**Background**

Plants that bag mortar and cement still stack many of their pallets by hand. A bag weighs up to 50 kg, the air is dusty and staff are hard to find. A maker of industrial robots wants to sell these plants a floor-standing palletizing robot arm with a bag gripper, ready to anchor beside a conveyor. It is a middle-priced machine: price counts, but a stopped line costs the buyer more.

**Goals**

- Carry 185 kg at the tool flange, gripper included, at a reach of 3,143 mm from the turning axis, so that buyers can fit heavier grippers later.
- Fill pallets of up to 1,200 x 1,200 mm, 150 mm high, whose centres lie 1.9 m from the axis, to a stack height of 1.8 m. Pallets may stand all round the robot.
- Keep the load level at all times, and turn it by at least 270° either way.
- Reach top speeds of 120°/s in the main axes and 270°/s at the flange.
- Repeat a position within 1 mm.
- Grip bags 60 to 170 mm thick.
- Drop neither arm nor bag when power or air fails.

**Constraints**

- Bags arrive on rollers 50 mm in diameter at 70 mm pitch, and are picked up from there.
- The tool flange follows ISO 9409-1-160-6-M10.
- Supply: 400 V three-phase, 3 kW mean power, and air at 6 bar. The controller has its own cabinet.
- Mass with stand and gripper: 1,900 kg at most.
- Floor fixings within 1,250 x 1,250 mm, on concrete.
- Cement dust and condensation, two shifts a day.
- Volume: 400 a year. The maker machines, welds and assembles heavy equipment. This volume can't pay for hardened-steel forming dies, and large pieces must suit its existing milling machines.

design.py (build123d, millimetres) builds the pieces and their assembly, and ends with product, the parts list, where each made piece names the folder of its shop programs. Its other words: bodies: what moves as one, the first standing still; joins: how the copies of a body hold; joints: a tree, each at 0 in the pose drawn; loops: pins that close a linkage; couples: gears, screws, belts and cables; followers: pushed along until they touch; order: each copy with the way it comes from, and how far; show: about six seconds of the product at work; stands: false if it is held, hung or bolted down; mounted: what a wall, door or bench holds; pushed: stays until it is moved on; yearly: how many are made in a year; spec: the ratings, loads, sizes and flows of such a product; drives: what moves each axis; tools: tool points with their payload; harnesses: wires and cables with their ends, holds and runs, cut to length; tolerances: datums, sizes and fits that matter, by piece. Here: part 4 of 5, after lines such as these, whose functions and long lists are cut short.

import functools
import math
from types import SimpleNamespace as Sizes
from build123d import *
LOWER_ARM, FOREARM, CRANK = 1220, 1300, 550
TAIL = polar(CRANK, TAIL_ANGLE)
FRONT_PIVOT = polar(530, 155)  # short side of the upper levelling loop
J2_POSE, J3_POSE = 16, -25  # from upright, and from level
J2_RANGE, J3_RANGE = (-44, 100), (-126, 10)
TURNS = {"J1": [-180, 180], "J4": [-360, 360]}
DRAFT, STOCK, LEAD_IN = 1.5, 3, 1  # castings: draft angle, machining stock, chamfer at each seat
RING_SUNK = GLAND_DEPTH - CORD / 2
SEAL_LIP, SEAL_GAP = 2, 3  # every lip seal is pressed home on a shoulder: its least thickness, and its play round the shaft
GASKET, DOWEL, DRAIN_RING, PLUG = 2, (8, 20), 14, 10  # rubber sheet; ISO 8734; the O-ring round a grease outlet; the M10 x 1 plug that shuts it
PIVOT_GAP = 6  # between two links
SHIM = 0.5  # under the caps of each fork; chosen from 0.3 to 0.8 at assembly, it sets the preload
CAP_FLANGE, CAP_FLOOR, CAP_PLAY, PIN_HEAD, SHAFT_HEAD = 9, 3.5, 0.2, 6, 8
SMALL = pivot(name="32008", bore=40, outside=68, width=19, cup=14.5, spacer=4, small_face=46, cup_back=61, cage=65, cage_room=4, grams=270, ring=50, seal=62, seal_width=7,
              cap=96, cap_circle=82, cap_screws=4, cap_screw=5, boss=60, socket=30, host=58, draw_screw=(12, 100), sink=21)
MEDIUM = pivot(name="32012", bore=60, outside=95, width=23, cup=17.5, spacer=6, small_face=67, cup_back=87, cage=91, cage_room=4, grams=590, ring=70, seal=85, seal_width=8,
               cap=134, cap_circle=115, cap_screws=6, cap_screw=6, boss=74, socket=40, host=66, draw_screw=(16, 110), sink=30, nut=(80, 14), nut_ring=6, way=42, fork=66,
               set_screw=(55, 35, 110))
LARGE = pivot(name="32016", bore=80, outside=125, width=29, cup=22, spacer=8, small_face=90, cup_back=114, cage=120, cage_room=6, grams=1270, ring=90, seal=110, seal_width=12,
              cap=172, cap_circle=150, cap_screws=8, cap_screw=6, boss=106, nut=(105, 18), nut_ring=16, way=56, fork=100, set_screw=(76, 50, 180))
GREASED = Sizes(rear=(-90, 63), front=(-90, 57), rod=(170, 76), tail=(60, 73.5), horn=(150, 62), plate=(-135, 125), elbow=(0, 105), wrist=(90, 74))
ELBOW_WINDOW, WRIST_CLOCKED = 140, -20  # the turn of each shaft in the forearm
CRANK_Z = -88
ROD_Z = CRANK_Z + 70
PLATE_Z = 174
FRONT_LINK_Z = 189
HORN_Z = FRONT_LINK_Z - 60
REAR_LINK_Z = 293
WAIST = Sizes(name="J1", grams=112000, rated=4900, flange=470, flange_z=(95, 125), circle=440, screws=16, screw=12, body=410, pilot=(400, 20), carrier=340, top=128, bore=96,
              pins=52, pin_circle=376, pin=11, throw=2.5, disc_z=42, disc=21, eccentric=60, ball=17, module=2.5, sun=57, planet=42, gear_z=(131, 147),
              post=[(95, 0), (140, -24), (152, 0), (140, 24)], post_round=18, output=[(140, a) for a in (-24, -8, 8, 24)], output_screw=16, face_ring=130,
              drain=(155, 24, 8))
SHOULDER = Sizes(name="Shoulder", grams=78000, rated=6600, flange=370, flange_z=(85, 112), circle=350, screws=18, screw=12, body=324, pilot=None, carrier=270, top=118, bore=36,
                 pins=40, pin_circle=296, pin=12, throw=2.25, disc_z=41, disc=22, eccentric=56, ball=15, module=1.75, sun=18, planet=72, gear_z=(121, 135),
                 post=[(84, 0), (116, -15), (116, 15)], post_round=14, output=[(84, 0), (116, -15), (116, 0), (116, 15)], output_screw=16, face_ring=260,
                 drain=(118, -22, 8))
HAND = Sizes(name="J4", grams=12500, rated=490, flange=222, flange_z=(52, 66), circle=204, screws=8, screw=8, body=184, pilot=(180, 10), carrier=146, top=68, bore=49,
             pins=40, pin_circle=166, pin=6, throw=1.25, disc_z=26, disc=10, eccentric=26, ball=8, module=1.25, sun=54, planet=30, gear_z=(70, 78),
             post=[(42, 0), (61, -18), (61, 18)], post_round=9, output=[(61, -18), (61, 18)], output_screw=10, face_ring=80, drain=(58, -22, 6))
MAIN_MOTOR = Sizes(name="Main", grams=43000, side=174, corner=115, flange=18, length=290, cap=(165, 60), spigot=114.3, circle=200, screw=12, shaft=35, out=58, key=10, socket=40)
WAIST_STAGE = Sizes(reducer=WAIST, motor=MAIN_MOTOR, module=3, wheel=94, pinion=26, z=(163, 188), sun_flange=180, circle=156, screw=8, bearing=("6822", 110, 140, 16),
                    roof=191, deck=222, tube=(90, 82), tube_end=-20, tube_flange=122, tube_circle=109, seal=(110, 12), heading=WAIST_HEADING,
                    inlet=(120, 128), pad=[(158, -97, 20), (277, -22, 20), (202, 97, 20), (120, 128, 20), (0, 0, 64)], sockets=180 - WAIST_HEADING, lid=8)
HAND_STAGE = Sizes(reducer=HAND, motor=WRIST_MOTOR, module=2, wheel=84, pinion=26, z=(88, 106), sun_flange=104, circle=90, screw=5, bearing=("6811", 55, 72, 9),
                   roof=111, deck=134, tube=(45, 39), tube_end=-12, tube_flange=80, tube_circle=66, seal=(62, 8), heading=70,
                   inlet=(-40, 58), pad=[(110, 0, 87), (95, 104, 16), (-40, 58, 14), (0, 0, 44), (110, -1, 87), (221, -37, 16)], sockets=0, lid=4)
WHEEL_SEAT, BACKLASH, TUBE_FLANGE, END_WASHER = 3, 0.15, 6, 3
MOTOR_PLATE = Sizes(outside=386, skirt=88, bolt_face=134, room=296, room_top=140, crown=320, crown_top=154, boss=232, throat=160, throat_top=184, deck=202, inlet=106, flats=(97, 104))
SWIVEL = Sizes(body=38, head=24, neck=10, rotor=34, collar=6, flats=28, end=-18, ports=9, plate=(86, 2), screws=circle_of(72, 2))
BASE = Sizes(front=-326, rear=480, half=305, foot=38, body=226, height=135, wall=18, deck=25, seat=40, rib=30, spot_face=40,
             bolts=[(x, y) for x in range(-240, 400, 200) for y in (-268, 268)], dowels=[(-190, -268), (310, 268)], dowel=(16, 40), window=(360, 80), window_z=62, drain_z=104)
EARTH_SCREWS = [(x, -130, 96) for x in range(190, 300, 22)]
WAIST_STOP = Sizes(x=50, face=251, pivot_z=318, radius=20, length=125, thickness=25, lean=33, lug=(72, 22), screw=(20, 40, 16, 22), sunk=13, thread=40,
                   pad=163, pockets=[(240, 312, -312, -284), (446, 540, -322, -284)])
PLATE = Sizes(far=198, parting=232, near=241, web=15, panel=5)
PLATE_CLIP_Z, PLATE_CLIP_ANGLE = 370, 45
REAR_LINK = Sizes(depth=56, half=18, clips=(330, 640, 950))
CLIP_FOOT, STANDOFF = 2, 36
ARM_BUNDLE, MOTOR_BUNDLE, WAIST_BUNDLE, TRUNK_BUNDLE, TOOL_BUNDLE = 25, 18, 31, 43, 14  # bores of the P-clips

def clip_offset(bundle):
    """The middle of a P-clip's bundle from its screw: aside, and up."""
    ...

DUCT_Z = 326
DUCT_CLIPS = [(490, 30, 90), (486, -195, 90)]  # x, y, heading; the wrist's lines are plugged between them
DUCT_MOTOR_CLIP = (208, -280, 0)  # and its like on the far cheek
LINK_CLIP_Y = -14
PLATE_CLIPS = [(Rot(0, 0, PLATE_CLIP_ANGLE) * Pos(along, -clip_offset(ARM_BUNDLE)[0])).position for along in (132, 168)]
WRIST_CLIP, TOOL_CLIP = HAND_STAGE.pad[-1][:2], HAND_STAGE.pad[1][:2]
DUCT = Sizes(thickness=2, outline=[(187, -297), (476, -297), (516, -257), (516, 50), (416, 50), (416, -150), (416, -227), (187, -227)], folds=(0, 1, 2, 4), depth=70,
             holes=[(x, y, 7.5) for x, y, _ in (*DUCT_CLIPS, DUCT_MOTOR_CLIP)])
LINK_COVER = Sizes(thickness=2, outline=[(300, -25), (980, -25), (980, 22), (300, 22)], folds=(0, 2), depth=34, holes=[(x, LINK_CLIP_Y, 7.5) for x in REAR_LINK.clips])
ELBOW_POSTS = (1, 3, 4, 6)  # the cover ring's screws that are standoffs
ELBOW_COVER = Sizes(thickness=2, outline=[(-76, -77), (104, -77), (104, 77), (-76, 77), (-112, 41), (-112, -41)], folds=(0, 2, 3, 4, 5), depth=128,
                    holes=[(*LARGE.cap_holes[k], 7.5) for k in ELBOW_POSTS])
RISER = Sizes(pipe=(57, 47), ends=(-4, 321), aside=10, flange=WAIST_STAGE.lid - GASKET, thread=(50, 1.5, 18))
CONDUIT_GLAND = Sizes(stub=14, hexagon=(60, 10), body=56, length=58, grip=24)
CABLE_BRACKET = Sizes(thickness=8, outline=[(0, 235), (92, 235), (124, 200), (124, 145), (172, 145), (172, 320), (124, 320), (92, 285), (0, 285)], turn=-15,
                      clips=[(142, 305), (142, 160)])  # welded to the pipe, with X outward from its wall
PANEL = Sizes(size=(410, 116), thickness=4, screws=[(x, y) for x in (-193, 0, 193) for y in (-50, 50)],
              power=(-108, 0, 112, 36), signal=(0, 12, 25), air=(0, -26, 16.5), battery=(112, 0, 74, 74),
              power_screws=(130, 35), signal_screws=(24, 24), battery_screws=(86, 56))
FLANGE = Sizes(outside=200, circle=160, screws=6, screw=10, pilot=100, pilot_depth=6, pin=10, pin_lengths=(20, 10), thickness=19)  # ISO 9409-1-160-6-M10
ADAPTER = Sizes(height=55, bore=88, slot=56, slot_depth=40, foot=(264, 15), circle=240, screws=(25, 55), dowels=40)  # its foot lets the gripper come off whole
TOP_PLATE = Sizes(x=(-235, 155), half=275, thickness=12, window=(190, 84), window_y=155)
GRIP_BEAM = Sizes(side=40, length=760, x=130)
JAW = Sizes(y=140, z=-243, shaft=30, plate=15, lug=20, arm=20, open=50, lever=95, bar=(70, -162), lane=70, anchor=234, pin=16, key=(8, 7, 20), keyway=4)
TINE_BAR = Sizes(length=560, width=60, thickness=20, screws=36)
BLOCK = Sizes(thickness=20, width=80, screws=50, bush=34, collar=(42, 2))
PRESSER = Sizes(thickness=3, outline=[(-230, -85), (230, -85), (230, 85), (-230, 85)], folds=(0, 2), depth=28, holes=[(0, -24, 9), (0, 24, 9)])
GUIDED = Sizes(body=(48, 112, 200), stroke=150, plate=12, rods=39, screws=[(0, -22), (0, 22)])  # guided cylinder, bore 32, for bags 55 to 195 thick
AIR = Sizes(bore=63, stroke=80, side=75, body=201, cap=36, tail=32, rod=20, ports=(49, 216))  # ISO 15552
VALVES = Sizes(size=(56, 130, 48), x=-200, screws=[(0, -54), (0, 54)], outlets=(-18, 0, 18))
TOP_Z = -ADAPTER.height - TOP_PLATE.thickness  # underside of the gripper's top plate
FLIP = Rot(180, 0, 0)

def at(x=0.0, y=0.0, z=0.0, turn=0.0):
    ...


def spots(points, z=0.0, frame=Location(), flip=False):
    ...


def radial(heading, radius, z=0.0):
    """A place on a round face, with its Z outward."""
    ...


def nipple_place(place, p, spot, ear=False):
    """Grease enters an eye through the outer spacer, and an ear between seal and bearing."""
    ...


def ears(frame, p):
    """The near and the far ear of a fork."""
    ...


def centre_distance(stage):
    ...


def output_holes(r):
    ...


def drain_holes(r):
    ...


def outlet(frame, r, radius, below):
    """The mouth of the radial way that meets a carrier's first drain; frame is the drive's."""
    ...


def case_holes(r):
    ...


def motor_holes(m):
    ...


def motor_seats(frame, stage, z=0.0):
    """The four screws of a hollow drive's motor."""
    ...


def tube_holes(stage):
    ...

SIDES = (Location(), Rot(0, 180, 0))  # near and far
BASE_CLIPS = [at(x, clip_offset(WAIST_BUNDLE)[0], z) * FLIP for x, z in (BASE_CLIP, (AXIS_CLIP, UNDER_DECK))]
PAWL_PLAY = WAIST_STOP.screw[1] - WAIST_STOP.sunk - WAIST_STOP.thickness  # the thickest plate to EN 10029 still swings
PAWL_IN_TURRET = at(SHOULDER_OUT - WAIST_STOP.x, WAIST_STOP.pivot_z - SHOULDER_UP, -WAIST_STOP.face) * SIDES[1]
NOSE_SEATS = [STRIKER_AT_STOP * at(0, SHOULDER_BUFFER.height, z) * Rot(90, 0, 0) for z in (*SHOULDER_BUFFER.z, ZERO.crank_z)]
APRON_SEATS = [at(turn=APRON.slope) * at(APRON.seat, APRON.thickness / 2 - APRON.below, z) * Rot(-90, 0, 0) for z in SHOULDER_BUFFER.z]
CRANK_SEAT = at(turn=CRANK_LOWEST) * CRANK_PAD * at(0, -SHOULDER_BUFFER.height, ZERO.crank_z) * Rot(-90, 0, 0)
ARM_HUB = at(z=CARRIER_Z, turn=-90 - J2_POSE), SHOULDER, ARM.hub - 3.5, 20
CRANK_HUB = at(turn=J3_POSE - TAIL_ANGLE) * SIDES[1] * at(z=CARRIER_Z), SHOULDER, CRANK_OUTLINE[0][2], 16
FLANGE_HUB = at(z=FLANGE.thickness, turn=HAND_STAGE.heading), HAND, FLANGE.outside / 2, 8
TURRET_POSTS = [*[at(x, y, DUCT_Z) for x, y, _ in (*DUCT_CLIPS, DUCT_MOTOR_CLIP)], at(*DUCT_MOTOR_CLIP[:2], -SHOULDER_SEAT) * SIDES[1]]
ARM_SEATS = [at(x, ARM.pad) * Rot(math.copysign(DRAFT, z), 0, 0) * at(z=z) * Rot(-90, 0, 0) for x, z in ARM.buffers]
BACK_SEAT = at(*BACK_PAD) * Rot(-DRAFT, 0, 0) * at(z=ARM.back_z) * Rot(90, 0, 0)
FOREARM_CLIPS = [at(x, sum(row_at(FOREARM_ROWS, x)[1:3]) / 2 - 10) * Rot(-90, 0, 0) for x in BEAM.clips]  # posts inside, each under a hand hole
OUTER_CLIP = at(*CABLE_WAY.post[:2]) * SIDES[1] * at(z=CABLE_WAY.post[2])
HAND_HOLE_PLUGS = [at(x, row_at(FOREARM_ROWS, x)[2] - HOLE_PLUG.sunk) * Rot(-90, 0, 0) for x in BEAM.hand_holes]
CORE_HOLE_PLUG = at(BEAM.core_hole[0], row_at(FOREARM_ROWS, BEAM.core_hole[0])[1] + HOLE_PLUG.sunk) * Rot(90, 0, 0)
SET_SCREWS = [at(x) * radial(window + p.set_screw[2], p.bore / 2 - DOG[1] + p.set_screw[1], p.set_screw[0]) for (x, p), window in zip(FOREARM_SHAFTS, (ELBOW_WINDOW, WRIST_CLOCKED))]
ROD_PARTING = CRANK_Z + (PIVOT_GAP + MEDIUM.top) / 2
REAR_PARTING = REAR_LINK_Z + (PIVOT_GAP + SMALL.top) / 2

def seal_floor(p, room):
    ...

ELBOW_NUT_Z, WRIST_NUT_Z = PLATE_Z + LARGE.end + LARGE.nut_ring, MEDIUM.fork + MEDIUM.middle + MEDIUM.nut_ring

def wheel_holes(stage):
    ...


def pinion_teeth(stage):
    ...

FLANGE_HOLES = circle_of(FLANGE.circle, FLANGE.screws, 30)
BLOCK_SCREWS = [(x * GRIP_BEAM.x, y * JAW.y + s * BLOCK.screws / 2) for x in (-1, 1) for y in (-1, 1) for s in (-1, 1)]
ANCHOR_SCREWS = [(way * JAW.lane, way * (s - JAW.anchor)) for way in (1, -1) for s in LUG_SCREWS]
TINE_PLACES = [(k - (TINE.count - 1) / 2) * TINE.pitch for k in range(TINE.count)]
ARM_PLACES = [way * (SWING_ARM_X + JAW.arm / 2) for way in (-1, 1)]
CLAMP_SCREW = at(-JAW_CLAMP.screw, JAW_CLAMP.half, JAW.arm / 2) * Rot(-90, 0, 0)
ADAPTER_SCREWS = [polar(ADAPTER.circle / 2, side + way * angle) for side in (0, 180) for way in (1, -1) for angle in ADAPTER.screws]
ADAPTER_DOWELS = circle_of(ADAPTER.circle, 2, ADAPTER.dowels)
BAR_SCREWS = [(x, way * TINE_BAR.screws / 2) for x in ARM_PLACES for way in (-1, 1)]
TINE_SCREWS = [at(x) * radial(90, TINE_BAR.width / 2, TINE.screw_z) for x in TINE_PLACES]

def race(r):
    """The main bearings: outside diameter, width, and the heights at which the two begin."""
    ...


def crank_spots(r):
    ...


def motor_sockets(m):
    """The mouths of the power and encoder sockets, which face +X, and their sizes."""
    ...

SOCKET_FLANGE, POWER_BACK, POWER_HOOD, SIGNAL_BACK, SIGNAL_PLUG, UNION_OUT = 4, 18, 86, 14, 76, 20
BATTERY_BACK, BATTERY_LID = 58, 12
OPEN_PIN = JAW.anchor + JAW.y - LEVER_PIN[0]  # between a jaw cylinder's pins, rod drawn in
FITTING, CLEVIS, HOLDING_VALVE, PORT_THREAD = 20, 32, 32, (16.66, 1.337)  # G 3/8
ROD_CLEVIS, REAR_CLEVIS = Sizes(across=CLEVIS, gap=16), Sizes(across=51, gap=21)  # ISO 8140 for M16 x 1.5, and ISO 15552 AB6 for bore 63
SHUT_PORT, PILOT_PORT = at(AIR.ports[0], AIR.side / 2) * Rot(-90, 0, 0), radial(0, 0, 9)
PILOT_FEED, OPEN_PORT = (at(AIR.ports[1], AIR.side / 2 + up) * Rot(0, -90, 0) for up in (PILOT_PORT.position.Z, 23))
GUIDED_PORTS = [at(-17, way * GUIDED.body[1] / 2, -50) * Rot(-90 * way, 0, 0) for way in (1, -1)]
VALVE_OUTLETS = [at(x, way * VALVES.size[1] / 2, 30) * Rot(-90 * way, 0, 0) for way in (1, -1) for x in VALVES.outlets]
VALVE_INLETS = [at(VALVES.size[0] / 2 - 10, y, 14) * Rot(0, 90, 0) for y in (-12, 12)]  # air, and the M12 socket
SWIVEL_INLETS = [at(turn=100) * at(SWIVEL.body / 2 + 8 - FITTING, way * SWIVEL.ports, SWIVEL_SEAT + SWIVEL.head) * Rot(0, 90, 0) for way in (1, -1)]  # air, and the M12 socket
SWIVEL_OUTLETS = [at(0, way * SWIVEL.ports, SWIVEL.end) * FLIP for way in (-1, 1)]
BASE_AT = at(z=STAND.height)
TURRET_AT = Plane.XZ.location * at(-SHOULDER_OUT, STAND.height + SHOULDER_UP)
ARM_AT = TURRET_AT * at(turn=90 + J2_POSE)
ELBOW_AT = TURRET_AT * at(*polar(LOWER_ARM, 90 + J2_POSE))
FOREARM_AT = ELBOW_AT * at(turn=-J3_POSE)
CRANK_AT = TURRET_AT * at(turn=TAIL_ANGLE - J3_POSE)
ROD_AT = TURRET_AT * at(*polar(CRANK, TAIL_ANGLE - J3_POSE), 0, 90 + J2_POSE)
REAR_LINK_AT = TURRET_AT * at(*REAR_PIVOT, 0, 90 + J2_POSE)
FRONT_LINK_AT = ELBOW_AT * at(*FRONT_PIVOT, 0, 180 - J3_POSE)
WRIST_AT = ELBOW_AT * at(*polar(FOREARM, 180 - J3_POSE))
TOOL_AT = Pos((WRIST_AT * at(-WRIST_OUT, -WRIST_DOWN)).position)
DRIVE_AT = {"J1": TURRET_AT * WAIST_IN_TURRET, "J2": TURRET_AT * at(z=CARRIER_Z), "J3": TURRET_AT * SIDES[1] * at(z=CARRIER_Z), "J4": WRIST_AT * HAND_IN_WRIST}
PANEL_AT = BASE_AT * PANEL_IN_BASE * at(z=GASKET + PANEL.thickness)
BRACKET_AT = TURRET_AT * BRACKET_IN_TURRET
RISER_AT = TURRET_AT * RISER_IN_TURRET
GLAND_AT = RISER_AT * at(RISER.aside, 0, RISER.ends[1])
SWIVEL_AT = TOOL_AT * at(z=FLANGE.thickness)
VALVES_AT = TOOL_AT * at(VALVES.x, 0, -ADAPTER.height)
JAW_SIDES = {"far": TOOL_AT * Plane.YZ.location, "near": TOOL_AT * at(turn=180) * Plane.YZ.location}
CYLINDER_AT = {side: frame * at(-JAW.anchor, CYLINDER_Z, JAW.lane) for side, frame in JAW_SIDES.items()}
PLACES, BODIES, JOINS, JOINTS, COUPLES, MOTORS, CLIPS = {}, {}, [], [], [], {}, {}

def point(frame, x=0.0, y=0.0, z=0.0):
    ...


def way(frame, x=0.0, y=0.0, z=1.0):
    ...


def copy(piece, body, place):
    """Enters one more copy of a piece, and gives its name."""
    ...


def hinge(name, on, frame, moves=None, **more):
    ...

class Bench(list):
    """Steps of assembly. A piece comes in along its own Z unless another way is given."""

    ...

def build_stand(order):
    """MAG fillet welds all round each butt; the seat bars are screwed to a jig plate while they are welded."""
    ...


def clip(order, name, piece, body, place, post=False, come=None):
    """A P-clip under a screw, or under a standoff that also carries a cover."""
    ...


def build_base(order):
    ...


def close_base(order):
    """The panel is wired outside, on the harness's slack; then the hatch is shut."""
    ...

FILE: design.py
def reduction(r):
    return 1 + r.pins * r.planet / r.sun


def reducer(joint, r, case_body, carrier_body, sense=1):
    """The copies of one reducer, and the motion of its crankshafts and discs; sense is -1 where the case turns."""
    frame, (_, _, races) = DRIVE_AT[joint], race(r)
    names = [copy(f"{r.name} reducer case", case_body, frame), copy(f"{r.name} reducer carrier", carrier_body, frame),
             copy(f"{r.name} reducer seal", case_body, frame * at(z=races[0] - 7)), copy(f"{r.name} reducer O-ring", case_body, frame * at(z=r.flange_z[1] - RING_SUNK)),
             copy(f"{r.name} carrier O-ring", carrier_body, frame * at(z=RING_SUNK)),
             *[copy(f"{r.name} drain O-ring", carrier_body, place) for place in spots(drain_holes(r), RING_SUNK, frame) if r.pilot],
             *[copy(f"{r.name} main bearing", case_body, frame * at(z=z)) for z in races]]
    discs = [copy(f"{r.name} cycloid disc", f"{joint} disc 1", frame * at(0, r.throw, r.disc_z)),
             copy(f"{r.name} cycloid disc", f"{joint} disc 2", frame * at(0, -r.throw, r.disc_z + 2 * r.disc + 1) * FLIP)]
    cranks = []
    for k, spot in enumerate(crank_spots(r), 1):
        cranks.append(copy(f"{r.name} crankshaft", f"{joint} crankshaft {k}", frame * at(*spot)))
        hinge(f"{joint} crankshaft {k}", carrier_body, frame * at(*spot, r.disc_z))
        drive, ratio, driver = (joint, -r.pins, names[1]) if sense > 0 else (f"{joint} centre gear", -r.pins / reduction(r), f"{joint} sun-1")
        COUPLES.append({"follows": f"{joint} crankshaft {k}", "drive": drive, "ratio": ratio, "between": [cranks[-1], driver], "unit": True})
    for k, (disc, throw) in enumerate(zip(discs, (r.throw, -r.throw)), 1):
        hinge(f"{joint} disc {k}", f"{joint} crankshaft 1", frame * at(crank_spots(r)[0][0], throw, r.disc_z + (k - 0.5) * r.disc), **({"range": [r.pins * end for end in TURNS[joint]]} if joint in TURNS else {}))
        COUPLES.append({"follows": f"{joint} disc {k}", "drive": f"{joint} crankshaft 1", "ratio": -1, "between": [disc, cranks[0]], "unit": True})
    return [*names, *discs, *cranks[::-1]]


def motor(bench, joint, m, body, frame, turn, key_turn=0.0):
    """A motor on the bench, its sockets and its key turned as given."""
    case = frame * at(turn=turn)
    fixed = [copy(f"{m.name} motor {part}", body, case) for part in ("stator", "housing", "brake", "encoder", "cap")]
    rotor = copy(f"{m.name} motor rotor", f"{joint} rotor", frame * at(turn=key_turn))
    bench.step([*fixed, rotor, copy(f"{m.name} motor O-ring", body, frame * at(z=RING_SUNK)),
                *[copy(f"{m.name} motor bearing", body, frame * at(z=z)) for z in (2, m.length - 14)]], way(frame), 100)
    hinge(f"{joint} rotor", body, frame)
    MOTORS[joint] = Sizes(sizes=m, at=case, by=[fixed[0], rotor], housing=fixed[1])


def fit_riser(order):
    bench = Bench()
    order.put("Riser gasket", "turret", RISER_AT * at(z=-GASKET))
    flange = bench.put("Riser flange", "turret", RISER_AT)
    pipe = bench.put("Cable riser", "turret", RISER_AT * at(RISER.aside), join=(flange, "weld"))
    bench.put("Cable bracket", "turret", BRACKET_AT, come=way(BRACKET_AT, 1, 0, 0), join=(pipe, "weld"))
    bench.put("Conduit gland", "turret", GLAND_AT)
    order.group("riser", bench, [0, 0, 1], 500)


def fit_tube(order, joint, stage, body):
    """The tube goes in last, by hand, so that its end can't harm the seal's lip."""
    frame = DRIVE_AT[joint]
    order.put(f"{joint} tube O-ring", body, frame * at(z=stage.deck - RING_SUNK))
    order.put(f"{joint} cable tube", body, frame, travel=400)
    if stage is HAND_STAGE:
        order.step([copy("Rotary union stator", body, frame), copy("Rotary union rotor", "flange", SWIVEL_AT)], way(frame), 400)
    else:
        fit_riser(order)
    order.screws(5, 12 + stage.lid, body, spots(tube_holes(stage), stage.deck + TUBE_FLANGE + stage.lid, frame))


def build_hollow_drive(joint, stage, housing, body, place, carrier_body, sense):
    """J1 or J4 on the bench: reducer, centre wheel, housing and motor. The pilot enters before the wheel bearing, whose outer ring slides."""
    bench, r, m, frame = Bench(), stage.reducer, stage.motor, DRIVE_AT[joint]
    gear = f"{joint} centre gear"
    unit = reducer(joint, r, body, carrier_body, sense)
    sun = copy(f"{joint} sun", gear, frame)
    bench.step([*unit, sun], way(frame), 100)
    hinge(gear, body, frame * at(z=stage.z[1]))
    COUPLES.append({"follows": gear, "drive": joint, "ratio": sense * reduction(r), "between": [sun, unit[1]], "unit": True})
    wheel = bench.put(f"{joint} centre wheel", gear, frame)
    bench.screws(stage.screw, 25 if stage.screw == 8 else 16, gear, spots(wheel_holes(stage), stage.z[1] - stage.screw - 1, frame))
    seat = frame * at(z=stage.z[1] + 2)
    inner, _ = bench.step([copy(f"{joint} wheel bearing inner ring", gear, seat), copy(f"{joint} wheel bearing outer ring", body, seat)], way(frame), 60)
    bench.put(housing, body, place, come=way(frame), travel=300)
    JOINS.append([inner, wheel, "press"])
    bench.screws(r.screw, 50 if r.screw == 12 else 30, body, spots(case_holes(r), r.flange_z[0], frame, flip=True))
    aside, axis, mesh = Bench(), frame * at(centre_distance(stage)), 180 + 180 / stage.pinion
    motor(aside, joint, m, body, axis * at(z=stage.deck), stage.sockets, mesh)
    pinion = aside.put(f"{joint} pinion", f"{joint} rotor", axis * at(turn=mesh), come=way(frame, z=-1))
    end = axis * at(z=pinion_teeth(stage)[0]) * FLIP
    aside.put(f"{joint} pinion washer", f"{joint} rotor", end)
    aside.screws(8, 25, f"{joint} rotor", [end * at(z=END_WASHER)])
    COUPLES.append({"follows": f"{joint} rotor", "drive": gear, "ratio": -stage.wheel / stage.pinion, "between": [pinion, wheel]})
    bench.group(f"{joint} motor", aside, way(frame), 120)
    bench.screws(m.screw, 35 if m.screw == 12 else 25, body, motor_seats(frame, stage, m.flange))
    bench.put("Grease nipple", body, frame * at(*stage.inlet, stage.deck), travel=40)
    return bench


def build_turret(order):
    bench, s, pivot = build_hollow_drive("J1", WAIST_STAGE, "Turret", "turret", TURRET_AT, "base", -1), WAIST_STOP, TURRET_AT * PAWL_IN_TURRET
    order.group("turret", bench, [0, 0, 1], 200)
    order.screws(16, 70, "base", spots(output_holes(WAIST), -BASE.seat, DRIVE_AT["J1"], flip=True))
    order.put("Standoff", "base", BASE_AT * BASE_CLIPS[1], travel=40)
    fit_tube(order, "J1", WAIST_STAGE, "turret")
    for seats in (NOSE_SEATS, APRON_SEATS, [CRANK_SEAT]):
        order.put("Shoulder buffer", "turret", *[TURRET_AT * seat for seat in seats])
    order.put("Stop pawl", "stop pawl", pivot * at(z=PAWL_PLAY / 2))
    order.put("Pawl screw, thread lock", "turret", pivot * at(z=-s.sunk))
    hinge("stop pawl", "turret", pivot * at(z=s.thickness / 2), range=[-s.lean, s.lean])


def build_shoulder(order, joint, piece, body, place, hub):
    r, m, frame = SHOULDER, MOTOR_PLATE, DRIVE_AT[joint]
    order.put(piece, body, place, come=[0, 0, 1], travel=600)
    unit = order.step(reducer(joint, r, "turret", body), way(frame), 250)
    order.screws(16, 130, body, spots(output_holes(r), r.top - r.output_screw - 1, frame))
    order.put("Motor plate", "turret", frame)
    order.screws(12, 70, "turret", spots(case_holes(r), m.bolt_face, frame))
    aside = Bench()
    motor(aside, joint, MAIN_MOTOR, "turret", frame * at(z=m.deck), -90)
    sun = aside.put("Shoulder sun", f"{joint} rotor", frame, come=way(frame, z=-1))
    aside.screws(8, 45, f"{joint} rotor", [frame * at(z=r.top + 1) * FLIP])
    COUPLES.append({"follows": f"{joint} rotor", "drive": f"{joint} crankshaft 1", "ratio": -reduction(r) / r.pins, "between": [sun, unit[-1]], "unit": True})
    order.group(f"{joint} motor", aside, way(frame), 150)
    order.screws(12, 35, "turret", spots(motor_holes(MAIN_MOTOR), m.deck + MAIN_MOTOR.flange, frame))
    order.put("Grease nipple", "turret", frame * at(m.inlet, 0, m.deck), travel=40)
    order.put("Grease plug", body, place * outlet(*hub), travel=30)


def bearing(order, p, place, come, shaft_body, eye_body, eye):
    cup, _ = order.step([copy(f"Bearing {p.name} outer ring", eye_body, place), copy(f"Bearing {p.name} inner ring", shaft_body, place)], come, 150)
    JOINS.append([cup, eye, "press"])


def pivot_seal(order, p, shoulder, body, housing, vents):
    """The shoulder's Z points at the bearing. One seal of each grease room vents: its lip points outward, and lets the spent grease pass"""
    place = shoulder * at(z=p.seal_width) * FLIP if vents else shoulder
    order.put(f"Pivot seal {p.ring}", body, place, come=way(shoulder), join=(housing, "press"))


def sealed_bearing(order, p, frame, shaft_body, eye_body, eye, vents, ring=True):
    """Seal, seal ring and first bearing of a pivot; a ring with a foot comes from behind."""
    pivot_seal(order, p, frame * at(z=PIVOT_GAP + SEAL_LIP), eye_body, eye, vents)
    if ring:
        order.put(f"Seal ring {p.bore}", shaft_body, frame, come=way(frame, z=-1 if p is SMALL else 1))
    bearing(order, p, frame * at(z=p.middle) * FLIP, way(frame), shaft_body, eye_body, eye)


def fill_eye(bench, p, frame, nipple, host_body, eye_body, eye):
    """On the press: a matched pair, back to back, whose two spacers are ground to give the preload."""
    sealed_bearing(bench, p, frame, host_body, eye_body, eye, vents=p is not LARGE, ring=p is not LARGE)
    bench.put(f"Bearing {p.name} outer spacer", eye_body, frame * at(z=p.middle))
    bench.put(f"Bearing {p.name} inner spacer", host_body, frame * at(z=p.middle))
    bearing(bench, p, frame * at(z=p.middle + p.spacer), way(frame), host_body, eye_body, eye)
    bench.put("Grease nipple", eye_body, nipple_place(frame, p, nipple), travel=30)


def hang_link(order, piece, body, place, come, travel, *eyes):
    """Each eye is its pivot, frame, nipple, and the body that holds its pin."""
    bench = Bench()
    link = bench.put(piece, body, place)
    for eye in eyes:
        fill_eye(bench, *eye, body, link)
    order.group(body, bench, come, travel)


def cap_screws(order, p, body, face, leave=()):
    order.screws(p.cap_screw, 20, body, [place for k, place in enumerate(spots(p.cap_holes, CAP_FLANGE, face)) if k not in leave])


def cap(order, p, piece, body, face):
    order.put(piece, body, face)
    cap_screws(order, p, body, face)


def pin_eye(order, eye_body, p, frame, _, host_body):
    """The draw screw clamps ring, cones and spacer solid."""
    order.put(f"Pivot pin {p.bore}", host_body, frame)
    order.screws(*p.draw_screw, host_body, [frame * at(z=p.end + PIN_HEAD - p.sink)])
    cap(order, p, f"Pivot cap {p.cap}", eye_body, frame * at(z=p.top))


def build_fork(order, p, frame, nipple, body, fork, name, place, set_screw):
    """The forearm's hollow shaft in a fork; gives the near and the far cap face."""
    for ear, vents in zip(ears(frame, p), (p is not LARGE, True)):  # the elbow's near ear vents through its cover ring
        sealed_bearing(order, p, ear, "forearm", body, fork, vents)
        order.put("Grease nipple", body, nipple_place(ear, p, nipple, ear=True), travel=30)
    bench = Bench()
    shaft = bench.put(f"{name} shaft", "forearm", place)
    if p is LARGE:
        bench.put("Elbow window liner", "forearm", place, come=way(place, 1, 0, 0), travel=80, join=(shaft, "glue"))
        bench.put("Elbow shaft seal cap", "forearm", place * at(z=LEAD_IN - p.fork - p.middle - SHAFT_HEAD), come=way(place, z=-1), travel=30, join=(shaft, "press"))
    order.group(f"{name} shaft".lower(), bench, way(frame, z=-1), 500)
    order.put(f"{name} set screw, thread lock", "forearm", FOREARM_AT * set_screw, travel=80)
    for ear in ears(frame, p):
        order.put(f"Cap shim {p.cap}", body, ear * at(z=p.ear))
    return [ear * at(z=p.ear + SHIM) for ear in ears(frame, p)]


def cover_ring(order, p, piece, room, body, face, leave=()):
    bench = Bench()
    ring = bench.put(piece, body, face)
    pivot_seal(bench, p, face * at(z=seal_floor(p, room)) * FLIP, body, ring, vents=True)
    order.group(piece.lower(), bench, way(face), 200)
    cap_screws(order, p, body, face, leave)


HORN_EYE = SMALL, ELBOW_AT * at(*FRONT_PIVOT, FRONT_LINK_Z), GREASED.horn, "front link"


def build_elbow(order):
    p, hub = LARGE, ELBOW_AT * at(0, 0, PLATE_Z, PLATE_CLIP_ANGLE)
    tail, foot = (MEDIUM, FOREARM_AT * at(*TAIL, ROD_Z), GREASED.tail, "drive rod"), (MEDIUM, ROD_AT * at(z=CRANK_Z), GREASED.rod, "crank")
    for seat in (*ARM_SEATS, BACK_SEAT):
        order.put("Buffer", "lower arm", ARM_AT * seat)
    hang_link(order, "Forearm", "forearm", FOREARM_AT, way(ARM_AT, 1, 0, 0), 400, tail)
    near, far = build_fork(order, p, ARM_AT * at(LOWER_ARM), GREASED.elbow, "lower arm", "Lower arm-1", "Elbow", FOREARM_AT * at(turn=ELBOW_WINDOW), SET_SCREWS[0])
    cap(order, p, "Pivot cap 172", "lower arm", far)
    order.put("Elbow sleeve", "forearm", ELBOW_AT * at(z=p.fork + p.middle))
    cover_ring(order, p, "Cover ring 172", p.cage_room, "lower arm", near)
    hang_link(order, "Drive rod", "drive rod", ROD_AT, [1, 0, 0], 500, foot)
    pin_eye(order, "drive rod", *foot)
    pin_eye(order, "forearm", *tail)
    hang_link(order, "Elbow plate", "elbow plate", ELBOW_AT, way(hub), 200, (p, hub, GREASED.plate, "forearm"), HORN_EYE)
    order.put("Elbow nut ring", "forearm", ELBOW_AT * at(z=ELBOW_NUT_Z - p.nut_ring))
    cover_ring(order, p, "Plate cover ring", p.width - p.cup, "elbow plate", hub * at(z=p.top), ELBOW_POSTS)
    order.put("Elbow lock nut", "forearm", ELBOW_AT * at(z=ELBOW_NUT_Z))
    order.put("Long standoff", "elbow plate", *[hub * at(x, y, p.top + CAP_FLANGE) for x, y, _ in ELBOW_COVER.holes])


def build_wrist(order):
    p, bench = MEDIUM, build_hollow_drive("J4", HAND_STAGE, "Wrist housing", "wrist", WRIST_AT, "flange", 1)
    aside, driver = Bench(), TOOL_AT * at(z=FLANGE.pilot_depth) * FLIP
    flange = aside.put("Tool flange", "flange", TOOL_AT)
    aside.put("J4 tube seal", "flange", DRIVE_AT["J4"] * at(z=-HAND_STAGE.seal[1] - 2), join=(flange, "press"))
    aside.put("Grease plug", "flange", TOOL_AT * outlet(*FLANGE_HUB), travel=30)
    bench.group("tool flange", aside, [0, 0, -1], 100)
    bench.screws(10, 25, "flange", spots(output_holes(HAND), 11 - FLANGE.thickness, DRIVE_AT["J4"], flip=True))
    fit_tube(bench, "J4", HAND_STAGE, "wrist")
    bench.put("Union driver", "flange", driver)
    bench.screws(4, 8, "flange", spots(SWIVEL.screws, SWIVEL.plate[1], driver))
    order.group("wrist", bench, [-1, 0, 0], 400)
    near, far = build_fork(order, p, WRIST_AT, GREASED.wrist, "wrist", "Wrist housing-1", "Wrist", FOREARM_AT * at(-FOREARM, turn=WRIST_CLOCKED), SET_SCREWS[1])
    order.put("Wrist nut ring", "forearm", WRIST_AT * at(z=WRIST_NUT_Z - p.nut_ring))
    order.put("Wrist lock nut", "forearm", WRIST_AT * at(z=WRIST_NUT_Z))
    for face in (near, far):
        cap(order, p, "Wrist cap", "wrist", face)


def build_levelling(order):
    rear = [(SMALL, REAR_LINK_AT * at(x, 0, REAR_LINK_Z), GREASED.rear, host) for x, host in ((0, "turret"), (LOWER_ARM, "elbow plate"))]
    front = SMALL, FRONT_LINK_AT * at(FOREARM, 0, HORN_Z), GREASED.front, "wrist"
    hang_link(order, "Rear link", "rear link", REAR_LINK_AT, way(REAR_LINK_AT), 150, *rear)
    for eye in rear:
        pin_eye(order, "rear link", *eye)
    hang_link(order, "Front link", "front link", FRONT_LINK_AT, [0, 0, 1], 800, front)
    pin_eye(order, "elbow plate", *HORN_EYE)
    pin_eye(order, "front link", *front)


def build_jaw(order, side):
    bench, frame, jaw = Bench(), JAW_SIDES[side], f"{side} jaw"
    axis = frame * at(JAW.y, JAW.z)
    swung = axis * at(turn=JAW.open)
    shaft = bench.put("Jaw shaft", jaw, swung)
    bench.put("Jaw lever", jaw, swung * at(z=JAW.lane - JAW.plate / 2), join=(shaft, "weld"))
    for end, z in zip(SIDES, ARM_PLACES[::-1]):
        aside, face = Bench(), axis * end * at(z=GRIP_BEAM.x + BLOCK.thickness / 2)
        block = aside.put("Bearing block", "flange", face * at(z=-BLOCK.thickness))
        aside.put("Jaw bush", "flange", face, join=(block, "press"))
        bench.group(block.lower(), aside, way(face), 100)
        bench.put("Jaw key", jaw, swung * radial(0, JAW.shaft / 2 - JAW.keyway, z), travel=30)
        bench.put("Swing arm", jaw, swung * at(z=z - JAW.arm / 2), come=way(face), join=(shaft, "clamp"))
        bench.screws(8, 35, jaw, [swung * at(z=z - JAW.arm / 2) * CLAMP_SCREW])
    comb, bar = Bench(), swung * at(*JAW.bar) * Plane.YZ.location.inverse()
    comb.put("Tine bar", jaw, bar)
    comb.put("Tine", jaw, *[bar * at(x) for x in TINE_PLACES], come=way(bar, z=-1))
    comb.screws(5, 35, jaw, [bar * place for place in TINE_SCREWS])
    bench.group(f"{side} comb", comb, way(bar, z=-1), 150)
    bench.screws(8, 30, jaw, spots(BAR_SCREWS, -TINE_BAR.thickness, bar, flip=True))
    order.group(jaw, bench, way(frame, 1, 0, 0), 250)
    hinge(jaw, "flange", axis)


def fit_jaw_cylinder(bench, side):
    barrel, rod, cylinder = f"{side} cylinder", f"{side} piston", CYLINDER_AT[side]
    bench.step([copy("Jaw cylinder barrel", barrel, cylinder), copy("Jaw cylinder rod", rod, cylinder)], [0, 0, 1], 200)
    bench.put("Cylinder lug", "flange", cylinder * at(z=-JAW.lug / 2), come=[0, 0, 1])
    for piece, fork, body, x in (("Rear clevis pin", REAR_CLEVIS, barrel, 0), ("Clevis pin", ROD_CLEVIS, rod, OPEN_PIN)):
        pin = bench.put(piece, body, cylinder * at(x) * FLIP, travel=fork.across + 13)
        bench.put("Circlip", body, cylinder * at(x, 0, fork.across / 2), travel=12, join=(pin, "snap"))
    bench.put("Holding valve", barrel, cylinder * SHUT_PORT, travel=40)
    hinge(barrel, "flange", cylinder)
    JOINTS.append({"name": f"{side} grip", "type": "slide", "on": barrel, "moves": rod, "at": point(cylinder, AIR.body), "axis": way(cylinder, 1, 0, 0), "range": [0, AIR.stroke]})


def build_gripper(order):
    """The gripper is built whole on the bench, and screwed to the adapter from above."""
    bench, jaws, aside, top, guided = Bench(), Bench(), Bench(), TOOL_AT * at(z=-ADAPTER.height), TOOL_AT * at(z=TOP_Z)
    top_plate = bench.put("Gripper plate", "flange", guided)
    for piece, spot in zip(("Dowel", "Gripper diamond pin"), ADAPTER_DOWELS):
        bench.put(piece, "flange", guided * at(*spot, turn=ADAPTER.dowels), join=(top_plate, "press"))
    bench.step([copy("Hold-down cylinder body", "flange", guided), copy("Hold-down cylinder slide", "hold-down", guided)], [0, 0, -1], 100)
    bench.screws(8, 25, "flange", spots(GUIDED.screws, 0, top))
    bench.put("Valve terminal", "flange", VALVES_AT)
    bench.screws(5, 60, "flange", spots(VALVES.screws, VALVES.size[2], VALVES_AT))
    for build in (build_jaw, fit_jaw_cylinder):
        for side in JAW_SIDES:
            build(jaws, side)
    jaws.put("Gripper beam", "flange", *[TOOL_AT * at(x, 0, TOP_Z - GRIP_BEAM.side / 2) * Rot(90, 0, 0) for x in (-GRIP_BEAM.x, GRIP_BEAM.x)], come=[0, 0, 1])
    bench.group("jaws", jaws, [0, 0, -1], 250)
    bench.screws(8, 70, "flange", spots(BLOCK_SCREWS, 0, top))
    bench.screws(8, 25, "flange", spots(ANCHOR_SCREWS, 0, top))
    plate = guided * at(z=-GUIDED.body[2] - 6 - GUIDED.plate) * FLIP  # its lips point up, away from the bag
    bench.put("Hold-down plate", "hold-down", plate, come=[0, 0, -1], travel=300)
    bench.put("Hold-down screw, thread lock", "hold-down", *[plate * at(x, y, PRESSER.thickness) for x, y, _ in PRESSER.holes], travel=40)
    adapter = aside.put("Gripper adapter", "flange", TOOL_AT)
    aside.put("Flange dowel", "flange", TOOL_AT * at(FLANGE.circle / 2, 0, -FLANGE.pin_lengths[0]), join=(adapter, "press"))
    order.group("adapter", aside, [0, 0, -1], 100)
    order.screws(FLANGE.screw, 60, "flange", spots(FLANGE_HOLES, FLANGE.screw + 1, top, flip=True))
    order.group("gripper", bench, [0, 0, -1], 200)
    for side in (1, -1):
        order.screws(8, 25, "flange", spots([(x, y) for x, y in ADAPTER_SCREWS if side * y > 0], ADAPTER.foot[1], top), come=[[0, 0, 27], [0, 400 * side, 0]])
    JOINTS.append({"name": "hold-down", "type": "slide", "on": "flange", "moves": "hold-down", "at": point(guided), "axis": [0, 0, -1], "range": [0, GUIDED.stroke]})

def build_clips(order):
    """Each clip is put round the laid harness and then screwed down; those in the forearm through its hand holes."""
    for name, post, drop in zip(("base", "axis"), BASE_CLIPS, (0, STANDOFF)):
        clip(order, name, "Waist clip", "base", BASE_AT * post * at(z=drop))
    for name, spot in zip(("bracket", "turret"), CABLE_BRACKET.clips):
        clip(order, name, "Trunk clip", "turret", BRACKET_AT * at(*spot) * FLIP * at(turn=-90), come=[way(BRACKET_AT, z=-3), way(TURRET_AT, z=300)])
    clip(order, "forearm side", "Arm clip", "forearm", FOREARM_AT * OUTER_CLIP)
    for name, piece, post in zip(("forearm front", "forearm rear"), ("Arm clip", "Motor clip"), FOREARM_CLIPS):
        clip(order, name, piece, "forearm", FOREARM_AT * post, come=[way(FOREARM_AT * post, 0, -12, 6), way(FOREARM_AT * post, z=120)])
    clip(order, "wrist", "Arm clip", "wrist", DRIVE_AT["J4"] * at(*WRIST_CLIP, HAND_STAGE.deck, -HAND_STAGE.heading))
    clip(order, "union", "Tool clip", "wrist", DRIVE_AT["J4"] * at(*TOOL_CLIP, HAND_STAGE.deck))
    for name, (x, y, turn) in zip(("duct top", "duct"), DUCT_CLIPS):
        clip(order, name, "Arm clip", "turret", TURRET_AT * at(x, y, DUCT_Z, turn), post=True)
    clip(order, "J2 clip", "Arm clip", "turret", TURRET_AT * at(*DUCT_MOTOR_CLIP[:2], DUCT_Z), post=True)
    clip(order, "J3 clip", "Arm clip", "turret", TURRET_AT * TURRET_POSTS[-1])
    for k, x in enumerate(REAR_LINK.clips, 1):
        clip(order, f"link {k}", "Arm clip", "rear link", REAR_LINK_AT * at(x, LINK_CLIP_Y, REAR_LINK_Z + SMALL.top), post=True)
    for k, v in enumerate(PLATE_CLIPS, 1):
        clip(order, f"plate {k}", "Arm clip", "elbow plate", ELBOW_AT * at(v.X, v.Y, PLATE_CLIP_Z, PLATE_CLIP_ANGLE))


def build_covers(order):
    for piece, places in (("Hand hole plug", HAND_HOLE_PLUGS), ("Core hole plug", [CORE_HOLE_PLUG])):
        order.put(piece, "forearm", *[FOREARM_AT * place for place in places], join=("Forearm-1", "glue"))
    lift = CLIP_FOOT + STANDOFF
    for piece, body, pan, place in (("Cable duct", "turret", DUCT, TURRET_AT * at(z=DUCT_Z + lift)),
                                    ("Link cover", "rear link", LINK_COVER, REAR_LINK_AT * at(z=REAR_LINK_Z + SMALL.top + lift)),
                                    ("Elbow cover", "elbow plate", ELBOW_COVER, ELBOW_AT * at(0, 0, PLATE_Z + LARGE.top + CAP_FLANGE + ELBOW_COVER.depth + 2, PLATE_CLIP_ANGLE))):
        order.put(piece, body, place)
        order.screws(6, 12, body, [place * at(x, y, pan.thickness) for x, y, _ in pan.holes])


# The controller keeps 25 to 165 degrees between the arms, so J2 and J3 limit each other; "after" gives one pose in which each has its whole range
hinge("J1", "base", DRIVE_AT["J1"] * at(z=WAIST.disc_z), "turret", range=TURNS["J1"])
hinge("J2", "turret", DRIVE_AT["J2"], "lower arm", range=[end - J2_POSE for end in J2_RANGE], after={"J3": 2})
hinge("J3", "turret", DRIVE_AT["J3"], "crank", range=[end - J3_POSE for end in J3_RANGE], after={"J2": 49})
hinge("elbow", "lower arm", ELBOW_AT, "forearm")
hinge("drive rod", "crank", ROD_AT * at(z=ROD_PARTING))
hinge("elbow plate", "forearm", ELBOW_AT * at(z=PLATE.parting))
hinge("rear link", "turret", REAR_LINK_AT * at(z=REAR_PARTING))
hinge("wrist", "forearm", WRIST_AT)
hinge("front link", "elbow plate", FRONT_LINK_AT * at(z=PLATE.parting))
hinge("J4", "wrist", DRIVE_AT["J4"] * at(z=HAND.disc_z), "flange", range=TURNS["J4"])

ORDER = Bench()
build_stand(ORDER)
build_base(ORDER)
build_turret(ORDER)
build_shoulder(ORDER, "J3", "Crank", "crank", CRANK_AT, CRANK_HUB)
build_shoulder(ORDER, "J2", "Lower arm", "lower arm", ARM_AT, ARM_HUB)
build_elbow(ORDER)
build_wrist(ORDER)
build_levelling(ORDER)
build_gripper(ORDER)
BEFORE_HARNESS = ORDER[-1]["put"][0]  # the harnesses are laid here; clips, panel and covers close over them
build_clips(ORDER)
close_base(ORDER)
build_covers(ORDER)


# ================================================================ wiring
# The controller stands in a cabinet of its own; its stop circuit cuts the motor rails and lets the brakes close.
# 400 V three-phase, a servo amplifier each: J2 and J3 30 A and J1 25 A at their rated torque, J4 5.6 A (0.75 mm2). Bundled, 10 mm2 PTFE bears 37 A
# in the robot, and 16 mm2 39 A in the lead. 2.5 times the rating flows for a second while speeding up, through the power socket; its earth and each motor's go to a screw of their own in the base
# 24 V brakes, a relay output each: 1.2 A (J4 0.6 A), with the motors' leads
# 5 V, 1 A, and four RS-485 pairs: encoders, through the signal socket and the junction board, which fuses the rail and earths the screens
# 6 V, 1 mA, from the battery box: keeps the encoders' counts, through the junction board's fuse and diode
# 24 V, 0.2 A: four valve solenoids and the pressure switch, through the signal socket, the junction board and the slip rings in J4
# air, 6 bar, 3.5 normal litres a stroke of the jaws: from the bulkhead union through J4 to the valve terminal, whose valves stay put without power;
# without air, the holding valves keep the jaws shut
AXES = ("J1", "J2", "J3", "J4")
AMPS = {"J1": 25, "J2": 30, "J3": 30, "J4": 5.6}
# pins 1 and 2, 3 and 4, and so on, share a twisted pair
ENCODER_PINS = {axis: ["+5V", "GND", f"{axis}_DP", f"{axis}_DN", "BAT", "GND", "SCREEN"] for axis in AXES}
TOOL_PINS = ["+24V", "TOOL_RETURN", "JAW_SHUT", "JAW_OPEN", "PLATE_DOWN", "PLATE_UP", "PRESSURE"]
SIGNAL_PINS = [*["+5V_IN", "GND"] * 2, *[f"{axis}_{line}" for axis in AXES for line in ("DP", "DN")], *TOOL_PINS, "SCREEN"]  # the last is the socket's shell
BOARD_PLUGS = {"signals": "J1", **{axis: f"J{k}" for k, axis in enumerate(AXES, 2)}, "tool": "J6", "battery": "J7"}
COLOURS = ("white", "brown", "green", "yellow", "grey", "pink", "blue", "red", "black", "violet")  # DIN 47100
HOSE, MAIN_HOSE = {"kind": "PU hose 6x4", "d": 6}, {"kind": "PU hose 8x6", "d": 8}
BUNDLES = {"Waist": WAIST_BUNDLE, "Trunk": TRUNK_BUNDLE, "Arm": ARM_BUNDLE, "Motor": MOTOR_BUNDLE, "Tool": TOOL_BUNDLE}
# each motor's last hold in the waist harness, and the free lengths: the base's clip to socket, earth and board, that hold to the power and encoder plugs
TAILS = {"J1": ("turret", 430, 155, 165, 330, 290), "J2": ("J2 clip", 415, 155, 215, 385, 430), "J3": ("J3 clip", 400, 155, 215, 450, 540), "J4": ("duct", 385, 165, 145)}
# each plug pair: its kind, its place about the middle of the duct, and the free length to either clip
DUCT_PLUGS = {"J4 power": ("M17 6", -8, -8, 64), "J4 encoder": ("M12 8", 11, -8, 77), "tool": ("M12 12", -8, 11, 77), "hose": ("fitting", 9, 9, 120)}
HOSE_LENGTHS = {"near jaw shut": 230, "near jaw open": 355, "plate down": 380, "plate up": 330, "far jaw open": 445, "far jaw shut": 410, "pilot": 135}


def end(on, by, frame, out, **more):
    """A termination at that distance along the frame's Z."""
    return {"on": on, "by": by, "at": point(frame, z=out), "out": way(frame), "row": way(frame, 1, 0, 0), **more}


def board_end(plug):
    return {"board": "Junction board-1", "ref": BOARD_PLUGS[plug]}


def led(frame, *points):
    return [point(frame, *p) for p in points]


def behind_panel(x, y):
    return PANEL_AT * at(x, y) * FLIP


def earth_end(k):
    return {"on": f"Earth screw-{k + 1}", "by": "ring M6", "at": point(BASE_AT, *EARTH_SCREWS[k]), "out": [1, 0, 0] if k == len(AXES) else [0, 1, 0], "row": [0, 0, -1]}


def motor_ends(axis):
    m = MOTORS[axis]
    angled = {"J1": {"exit": [0, 0, -1], "row": way(m.at, 0, 1, 0)}, "J4": {"exit": way(m.at, 0, 1, 0)}}.get(axis, {})
    return {f"{axis} {name}": end(m.housing, f"M{size} {poles}", m.at * Pos(mouth) * Rot(0, 90, 0), 0, **angled)
            for name, poles, (mouth, size) in zip(("power", "encoder"), (6, 8), motor_sockets(m.sizes))}


def duct_end(name, up, **more):
    """One half of a plug pair under the duct, where the waist and the wrist harness part."""
    by, x, z, _ = DUCT_PLUGS[name]
    middle = sum(Vector(hold["at"]) for hold in holds("duct", "duct top").values()) / 2
    return {"by": by, "body": "turret", "at": point(Pos(middle), x, -z), "out": [0, 0, up], "row": [1, 0, 0], **more}


def holds(*names):
    return {name: {"by": by, "at": point(place, 0, *clip_offset(BUNDLES[by.split()[0]])), "along": way(place, 1, 0, 0), "after": by} for name, (by, place) in CLIPS.items() if name in names}


def cores(nets, amps):
    return [[net, str(k), str(k), *(("bare", 0) if net == "SCREEN" else (COLOURS[(k - 1) % len(COLOURS)], amps))] for k, net in enumerate(nets, 1)]


def motor_cores(axis):
    """Phases and earth, and the brake's pair."""
    phases = [[f"{axis}_{phase}", str(n), str(n), colour, AMPS[axis]] for n, (phase, colour) in enumerate(zip("UVW", ("brown", "black", "grey")), 1)]
    return [*phases, ["PE", "4", "4", "green-yellow", 0]], [[f"{axis}_BRAKE{pole}", n, n, colour, 0.6 if axis == "J4" else 1.2] for n, pole, colour in (("5", "+", "white"), ("6", "-", "blue"))]


def encoder_cable(axis, start, finish):
    return {"kind": "3x2x0.25 screened robot cable", "d": 4.8, "from": start, "to": finish, "cores": cores(ENCODER_PINS[axis], 0.15)}


def tool_cable(start, finish):
    return {"kind": "7x0.14 screened robot cable", "d": 5.2, "from": start, "to": finish, "cores": cores(TOOL_PINS, 0.2)}


def waist_harness():
    """From the base to the turret. The motors' leads are single fine-stranded wires, which bear J1's twist: in loose braid inside the base and the riser,
    in conduit everywhere else. All other lines are screened. The moulded boot over the conduits' breakout is left off"""
    ends = {"air": end("Air union-1", "fitting", behind_panel(*PANEL.air[:2]), UNION_OUT), "tool board": board_end("tool"),
            **{name: duct_end(name, -1, mates=f"Wrist.{name} in") for name in DUCT_PLUGS}, **motor_ends("J1"), **motor_ends("J2"), **motor_ends("J3")}
    cables, wires = [{**MAIN_HOSE, "from": "air", "to": "hose"}, tool_cable("tool board", "tool")], []
    runs = [["base", 350, point(BASE_AT, 345, 95, 25), "air"], ["base", 150, "tool board"], *[["duct", plug[-1], name] for name, plug in DUCT_PLUGS.items()]]
    for k, axis in enumerate(AXES):
        (last, *lengths), (leads, brake) = TAILS[axis], motor_cores(axis)
        ends[f"{axis} socket"] = end("Power socket-1", "ferrule", behind_panel(PANEL.power[0] + 22 * (k - 1), 0) * at(turn=90), POWER_BACK, pitch=7)
        ends[f"{axis} earth"], ends[f"{axis} board"] = earth_end(k), {**board_end(axis), "keyed": "axis number on a marker sleeve"}
        wires += [[net, f"{axis} earth.1" if net == "PE" else f"{axis} socket.{pin}", f"{axis} power.{pin}", f"{0.75 if axis == 'J4' else 10} mm2 PTFE flex 600 V {colour}", amps]
                  for net, pin, _, colour, amps in leads]
        cables += [{"kind": "2x0.5 screened robot cable", "d": 5.5, "from": f"{axis} socket", "to": f"{axis} power", "cores": brake}, encoder_cable(axis, f"{axis} board", f"{axis} encoder")]
        slack, covers = [point(BASE_AT, 335 + 12 * k, 20 * k - 185, 30 + 8 * k)], {"socket": "braid", "power": "sleeve" if axis == "J4" else "conduit 15"}
        loops = [led(TURRET_AT, p) if axis == "J1" else [] for p in ((395, -215, 145), (410, -165, 170))]
        runs += [{"via": [hold, length, *via, f"{axis} {name}"], **({"cover": covers[name]} if name in covers else {})}
                 for hold, length, via, name in zip(("base", "base", "base", last, last), lengths, (slack, [], [], *loops), ("socket", "earth", "board", "power", "encoder"))]
    runs += [
        {"via": ["base", 120, "axis", 750, *led(BASE_AT, (22, 0, 60), (0, 0, 120), (0, -RISER.aside, 600)), "gland"], "cover": "braid"},
        {"via": ["gland", 422, point(BRACKET_AT, 72, 475, -10), "bracket", 145, "turret"], "cover": "conduit 32"},
        {"via": ["turret", 300, *led(TURRET_AT, (340, -175, 235), (305, -218, 285), (265, -250, 330)), "J2 clip"], "cover": "conduit 18"},
        {"via": ["turret", 645, *led(TURRET_AT, (335, -185, 165), (312, -210, 0), (315, -210, -130), (315, -225, -205), (280, -252, -248)), "J3 clip"], "cover": "conduit 18"},
        {"via": ["turret", 385, *led(TURRET_AT, (362, -190, 235), (354, -228, 295), (380, -268, 340), (435, -270, 342)), "duct"], "cover": "conduit 18"}]
    gland = {"by": "Conduit gland-1", "at": point(GLAND_AT, z=(CONDUIT_GLAND.grip + CONDUIT_GLAND.length) / 2), "along": way(GLAND_AT)}
    return {"name": "Waist", "after": BEFORE_HARNESS, "ends": ends, "runs": runs, "cables": cables, "wires": wires,
            "holds": {"gland": gland, **holds("base", "axis", "bracket", "turret", "J2 clip", "J3 clip", "duct")}}


def wrist_harness():
    """From the duct to the wrist; its plugs pass the hollow elbow shaft."""
    ends = {**{f"{name} in": duct_end(name, 1, mates=f"Waist.{name}") for name in DUCT_PLUGS}, **motor_ends("J4"),
            **{name: end("Rotary union stator-1", DUCT_PLUGS[name][0], DRIVE_AT["J4"] * inlet, FITTING) for name, inlet in zip(("hose", "tool"), SWIVEL_INLETS)}}
    cables = [{"kind": "6x0.75 screened robot cable", "d": 8.1, "from": "J4 power in", "to": "J4 power", "cores": sum(motor_cores("J4"), [])},
              encoder_cable("J4", "J4 encoder in", "J4 encoder"), tool_cable("tool in", "tool"), {**MAIN_HOSE, "from": "hose in", "to": "hose"}]
    elbow_window = FOREARM_AT * at(turn=ELBOW_WINDOW)
    runs = [
        *[[f"{name} in", plug[-1], "duct top"] for name, plug in DUCT_PLUGS.items()],
        {"via": ["duct top", 555, point(TURRET_AT, 470, 230, 414), "link 1", 310, "link 2", 310, "link 3",
                 720, *led(ELBOW_AT, (532, 147, 399), (452, 265, 399), (340, 280, 395), (211, 205, 386)), "plate 2", 36, "plate 1"], "cover": "grey conduit 18"},
        {"via": ["plate 1", 842, *led(ELBOW_AT, (25, 25, 379), (0, 0, 325), (0, 0, 70)), *led(elbow_window, (20, 0, 5), (70, 0, -5), (160, 0, -10)), "forearm rear",
                 320, "forearm front"], "cover": "braid"},
        {"via": ["forearm front", 405, point(FOREARM_AT, -790, 35, -63), "forearm side", 540, point(WRIST_AT, 20, -25, -180), "wrist"], "cover": "conduit 18"},
        ["wrist", 265, "J4 power"], ["wrist", 200, "J4 encoder"],
        {"via": ["wrist", 240, point(TOOL_AT, 0, 210, 165), "union"], "cover": "braid"}, ["union", 170, "hose"], ["union", 135, "tool"]]
    return {"name": "Wrist", "after": BEFORE_HARNESS, "ends": ends, "runs": runs, "cables": cables,
            "holds": holds("duct top", "link 1", "link 2", "link 3", "plate 2", "plate 1", "forearm rear", "forearm front", "forearm side", "wrist", "union")}


def panel_harnesses():
    signals = {"name": "Signals", "after": BEFORE_HARNESS, "runs": [["socket", 330, point(BASE_AT, 340, 175, 45), "board"]],
               "ends": {"socket": end("Signal socket-1", "lead", behind_panel(*PANEL.signal[:2]), SIGNAL_BACK, pitch=0.8), "board": board_end("signals")},
               "cables": [{"kind": "10x2x0.14 screened cable", "d": 5.9, "from": "socket", "to": "board", "cores": cores(SIGNAL_PINS, 0.5)}]}
    battery = {"name": "Battery", "after": BEFORE_HARNESS, "runs": [["box", 260, point(BASE_AT, 350, 180, 30), "board"]],
               "ends": {"box": end("Battery box-1", "lead", behind_panel(PANEL.battery[0], -20), BATTERY_BACK, pitch=4), "board": board_end("battery")},
               "wires": [["BAT_IN", "box.1", "board.1", "AWG22 red", 0.01], ["GND", "box.2", "board.2", "AWG22 black", 0.01]]}
    earth = {"name": "Earth", "after": BEFORE_HARNESS, "runs": [["socket", 270, point(BASE_AT, 385, -50, 92), "stud"]],
             "ends": {"socket": end("Power socket-1", "ferrule", behind_panel(PANEL.power[0] - 44, 0), POWER_BACK), "stud": earth_end(len(AXES))},
             "wires": [["PE", "socket.1", "stud.1", "10 mm2 flex green-yellow"]]}
    return [signals, battery, earth]


def tool_lines():
    """From the rotary union through the adapter's slot; they are unplugged at the valve terminal."""
    kinds = (("Tool hose", "fitting", "fitting", {**MAIN_HOSE, "from": "union", "to": "valves"}, 195), ("Tool cable", "lead", "M12 8", tool_cable("union", "valves"), 150))
    return [{"name": name, "after": "@adapter", "runs": [["union", length, "valves"]], "cables": [cable],
             "ends": {"union": end("Rotary union rotor-1", start, SWIVEL_AT * outlet, 0, pitch=1), "valves": end("Valve terminal-1", finish, VALVES_AT * inlet, FITTING, after="@gripper")}}
            for (name, start, finish, cable, length), outlet, inlet in zip(kinds, SWIVEL_OUTLETS, VALVE_INLETS)]


def cabinet_lead(name, spot, socket, plug, by, length, kind, d, amps):
    """Hangs from the panel, and goes on to the controller's cabinet."""
    frame = PANEL_AT * at(*spot[:2])
    return {"name": name, "runs": [["plug", 1090, *led(frame, (0, -55, 250), (0, -230, 330), (0, -600, 320)), "cabinet"]],
            "ends": {"plug": end(socket, by, frame, length, drawn=plug, amps=70, mm2=16), "cabinet": {"by": "open", "at": point(frame, 0, -830, 120), "out": way(frame, 0, 0.5, 0.87)}},
            "cables": [{"kind": kind, "d": d, "from": "plug", "to": "cabinet", "amps": amps}]}


def gripper_hoses():
    """Each side of the valve terminal feeds one jaw cylinder and one end of the hold-down cylinder, through the plate's window."""
    hoses = []
    for sign, side, barrel, outlets, guided in ((1, "near", 2, VALVE_OUTLETS[:3], GUIDED_PORTS[0]), (-1, "far", 1, VALVE_OUTLETS[3:], GUIDED_PORTS[1])):
        cylinder, lane = CYLINDER_AT[side], -sign * JAW.lane
        ports = [(lane, f"{side} jaw shut", f"Holding valve-{barrel}", cylinder * SHUT_PORT * at(z=HOLDING_VALVE - FITTING)),
                 (0.65 * lane, f"{side} jaw open", f"Jaw cylinder barrel-{barrel}", cylinder * OPEN_PORT),
                 (guided.position.X, "plate down" if sign > 0 else "plate up", "Hold-down cylinder body-1", TOOL_AT * at(z=TOP_Z) * guided)]
        for k, (outlet, (x, name, on, inlet)) in enumerate(zip(outlets[::-1], sorted(ports))):
            y = JAW.anchor - AIR.ports[0] if "shut" in name else TOP_PLATE.window_y - 8
            via = led(TOOL_AT, (-160, sign * (120 + 15 * k), -15), (x - 25, sign * (y + 10 * k), -15), (x, sign * y, TOP_Z + 6))
            hoses.append({"name": f"Hose {name}", **({"after": "Valve terminal-1"} if "plate" in name else {}),
                          "runs": [["valve", HOSE_LENGTHS[name], *via, "port"]], "cables": [{**HOSE, "from": "valve", "to": "port"}],
                          "ends": {"valve": end("Valve terminal-1", "fitting", VALVES_AT * outlet, FITTING), "port": end(on, "fitting", inlet, FITTING)}})
        hoses.append({"name": f"Hose {side} pilot", "after": f"Holding valve-{barrel}", "runs": [["tee", HOSE_LENGTHS["pilot"], "pilot"]], "cables": [{**HOSE, "from": "tee", "to": "pilot"}],
                      "ends": {"tee": end(f"Jaw cylinder barrel-{barrel}", "fitting", cylinder * PILOT_FEED, FITTING),
                               "pilot": end(f"Holding valve-{barrel}", "fitting", cylinder * SHUT_PORT * PILOT_PORT, FITTING)}})
    return hoses
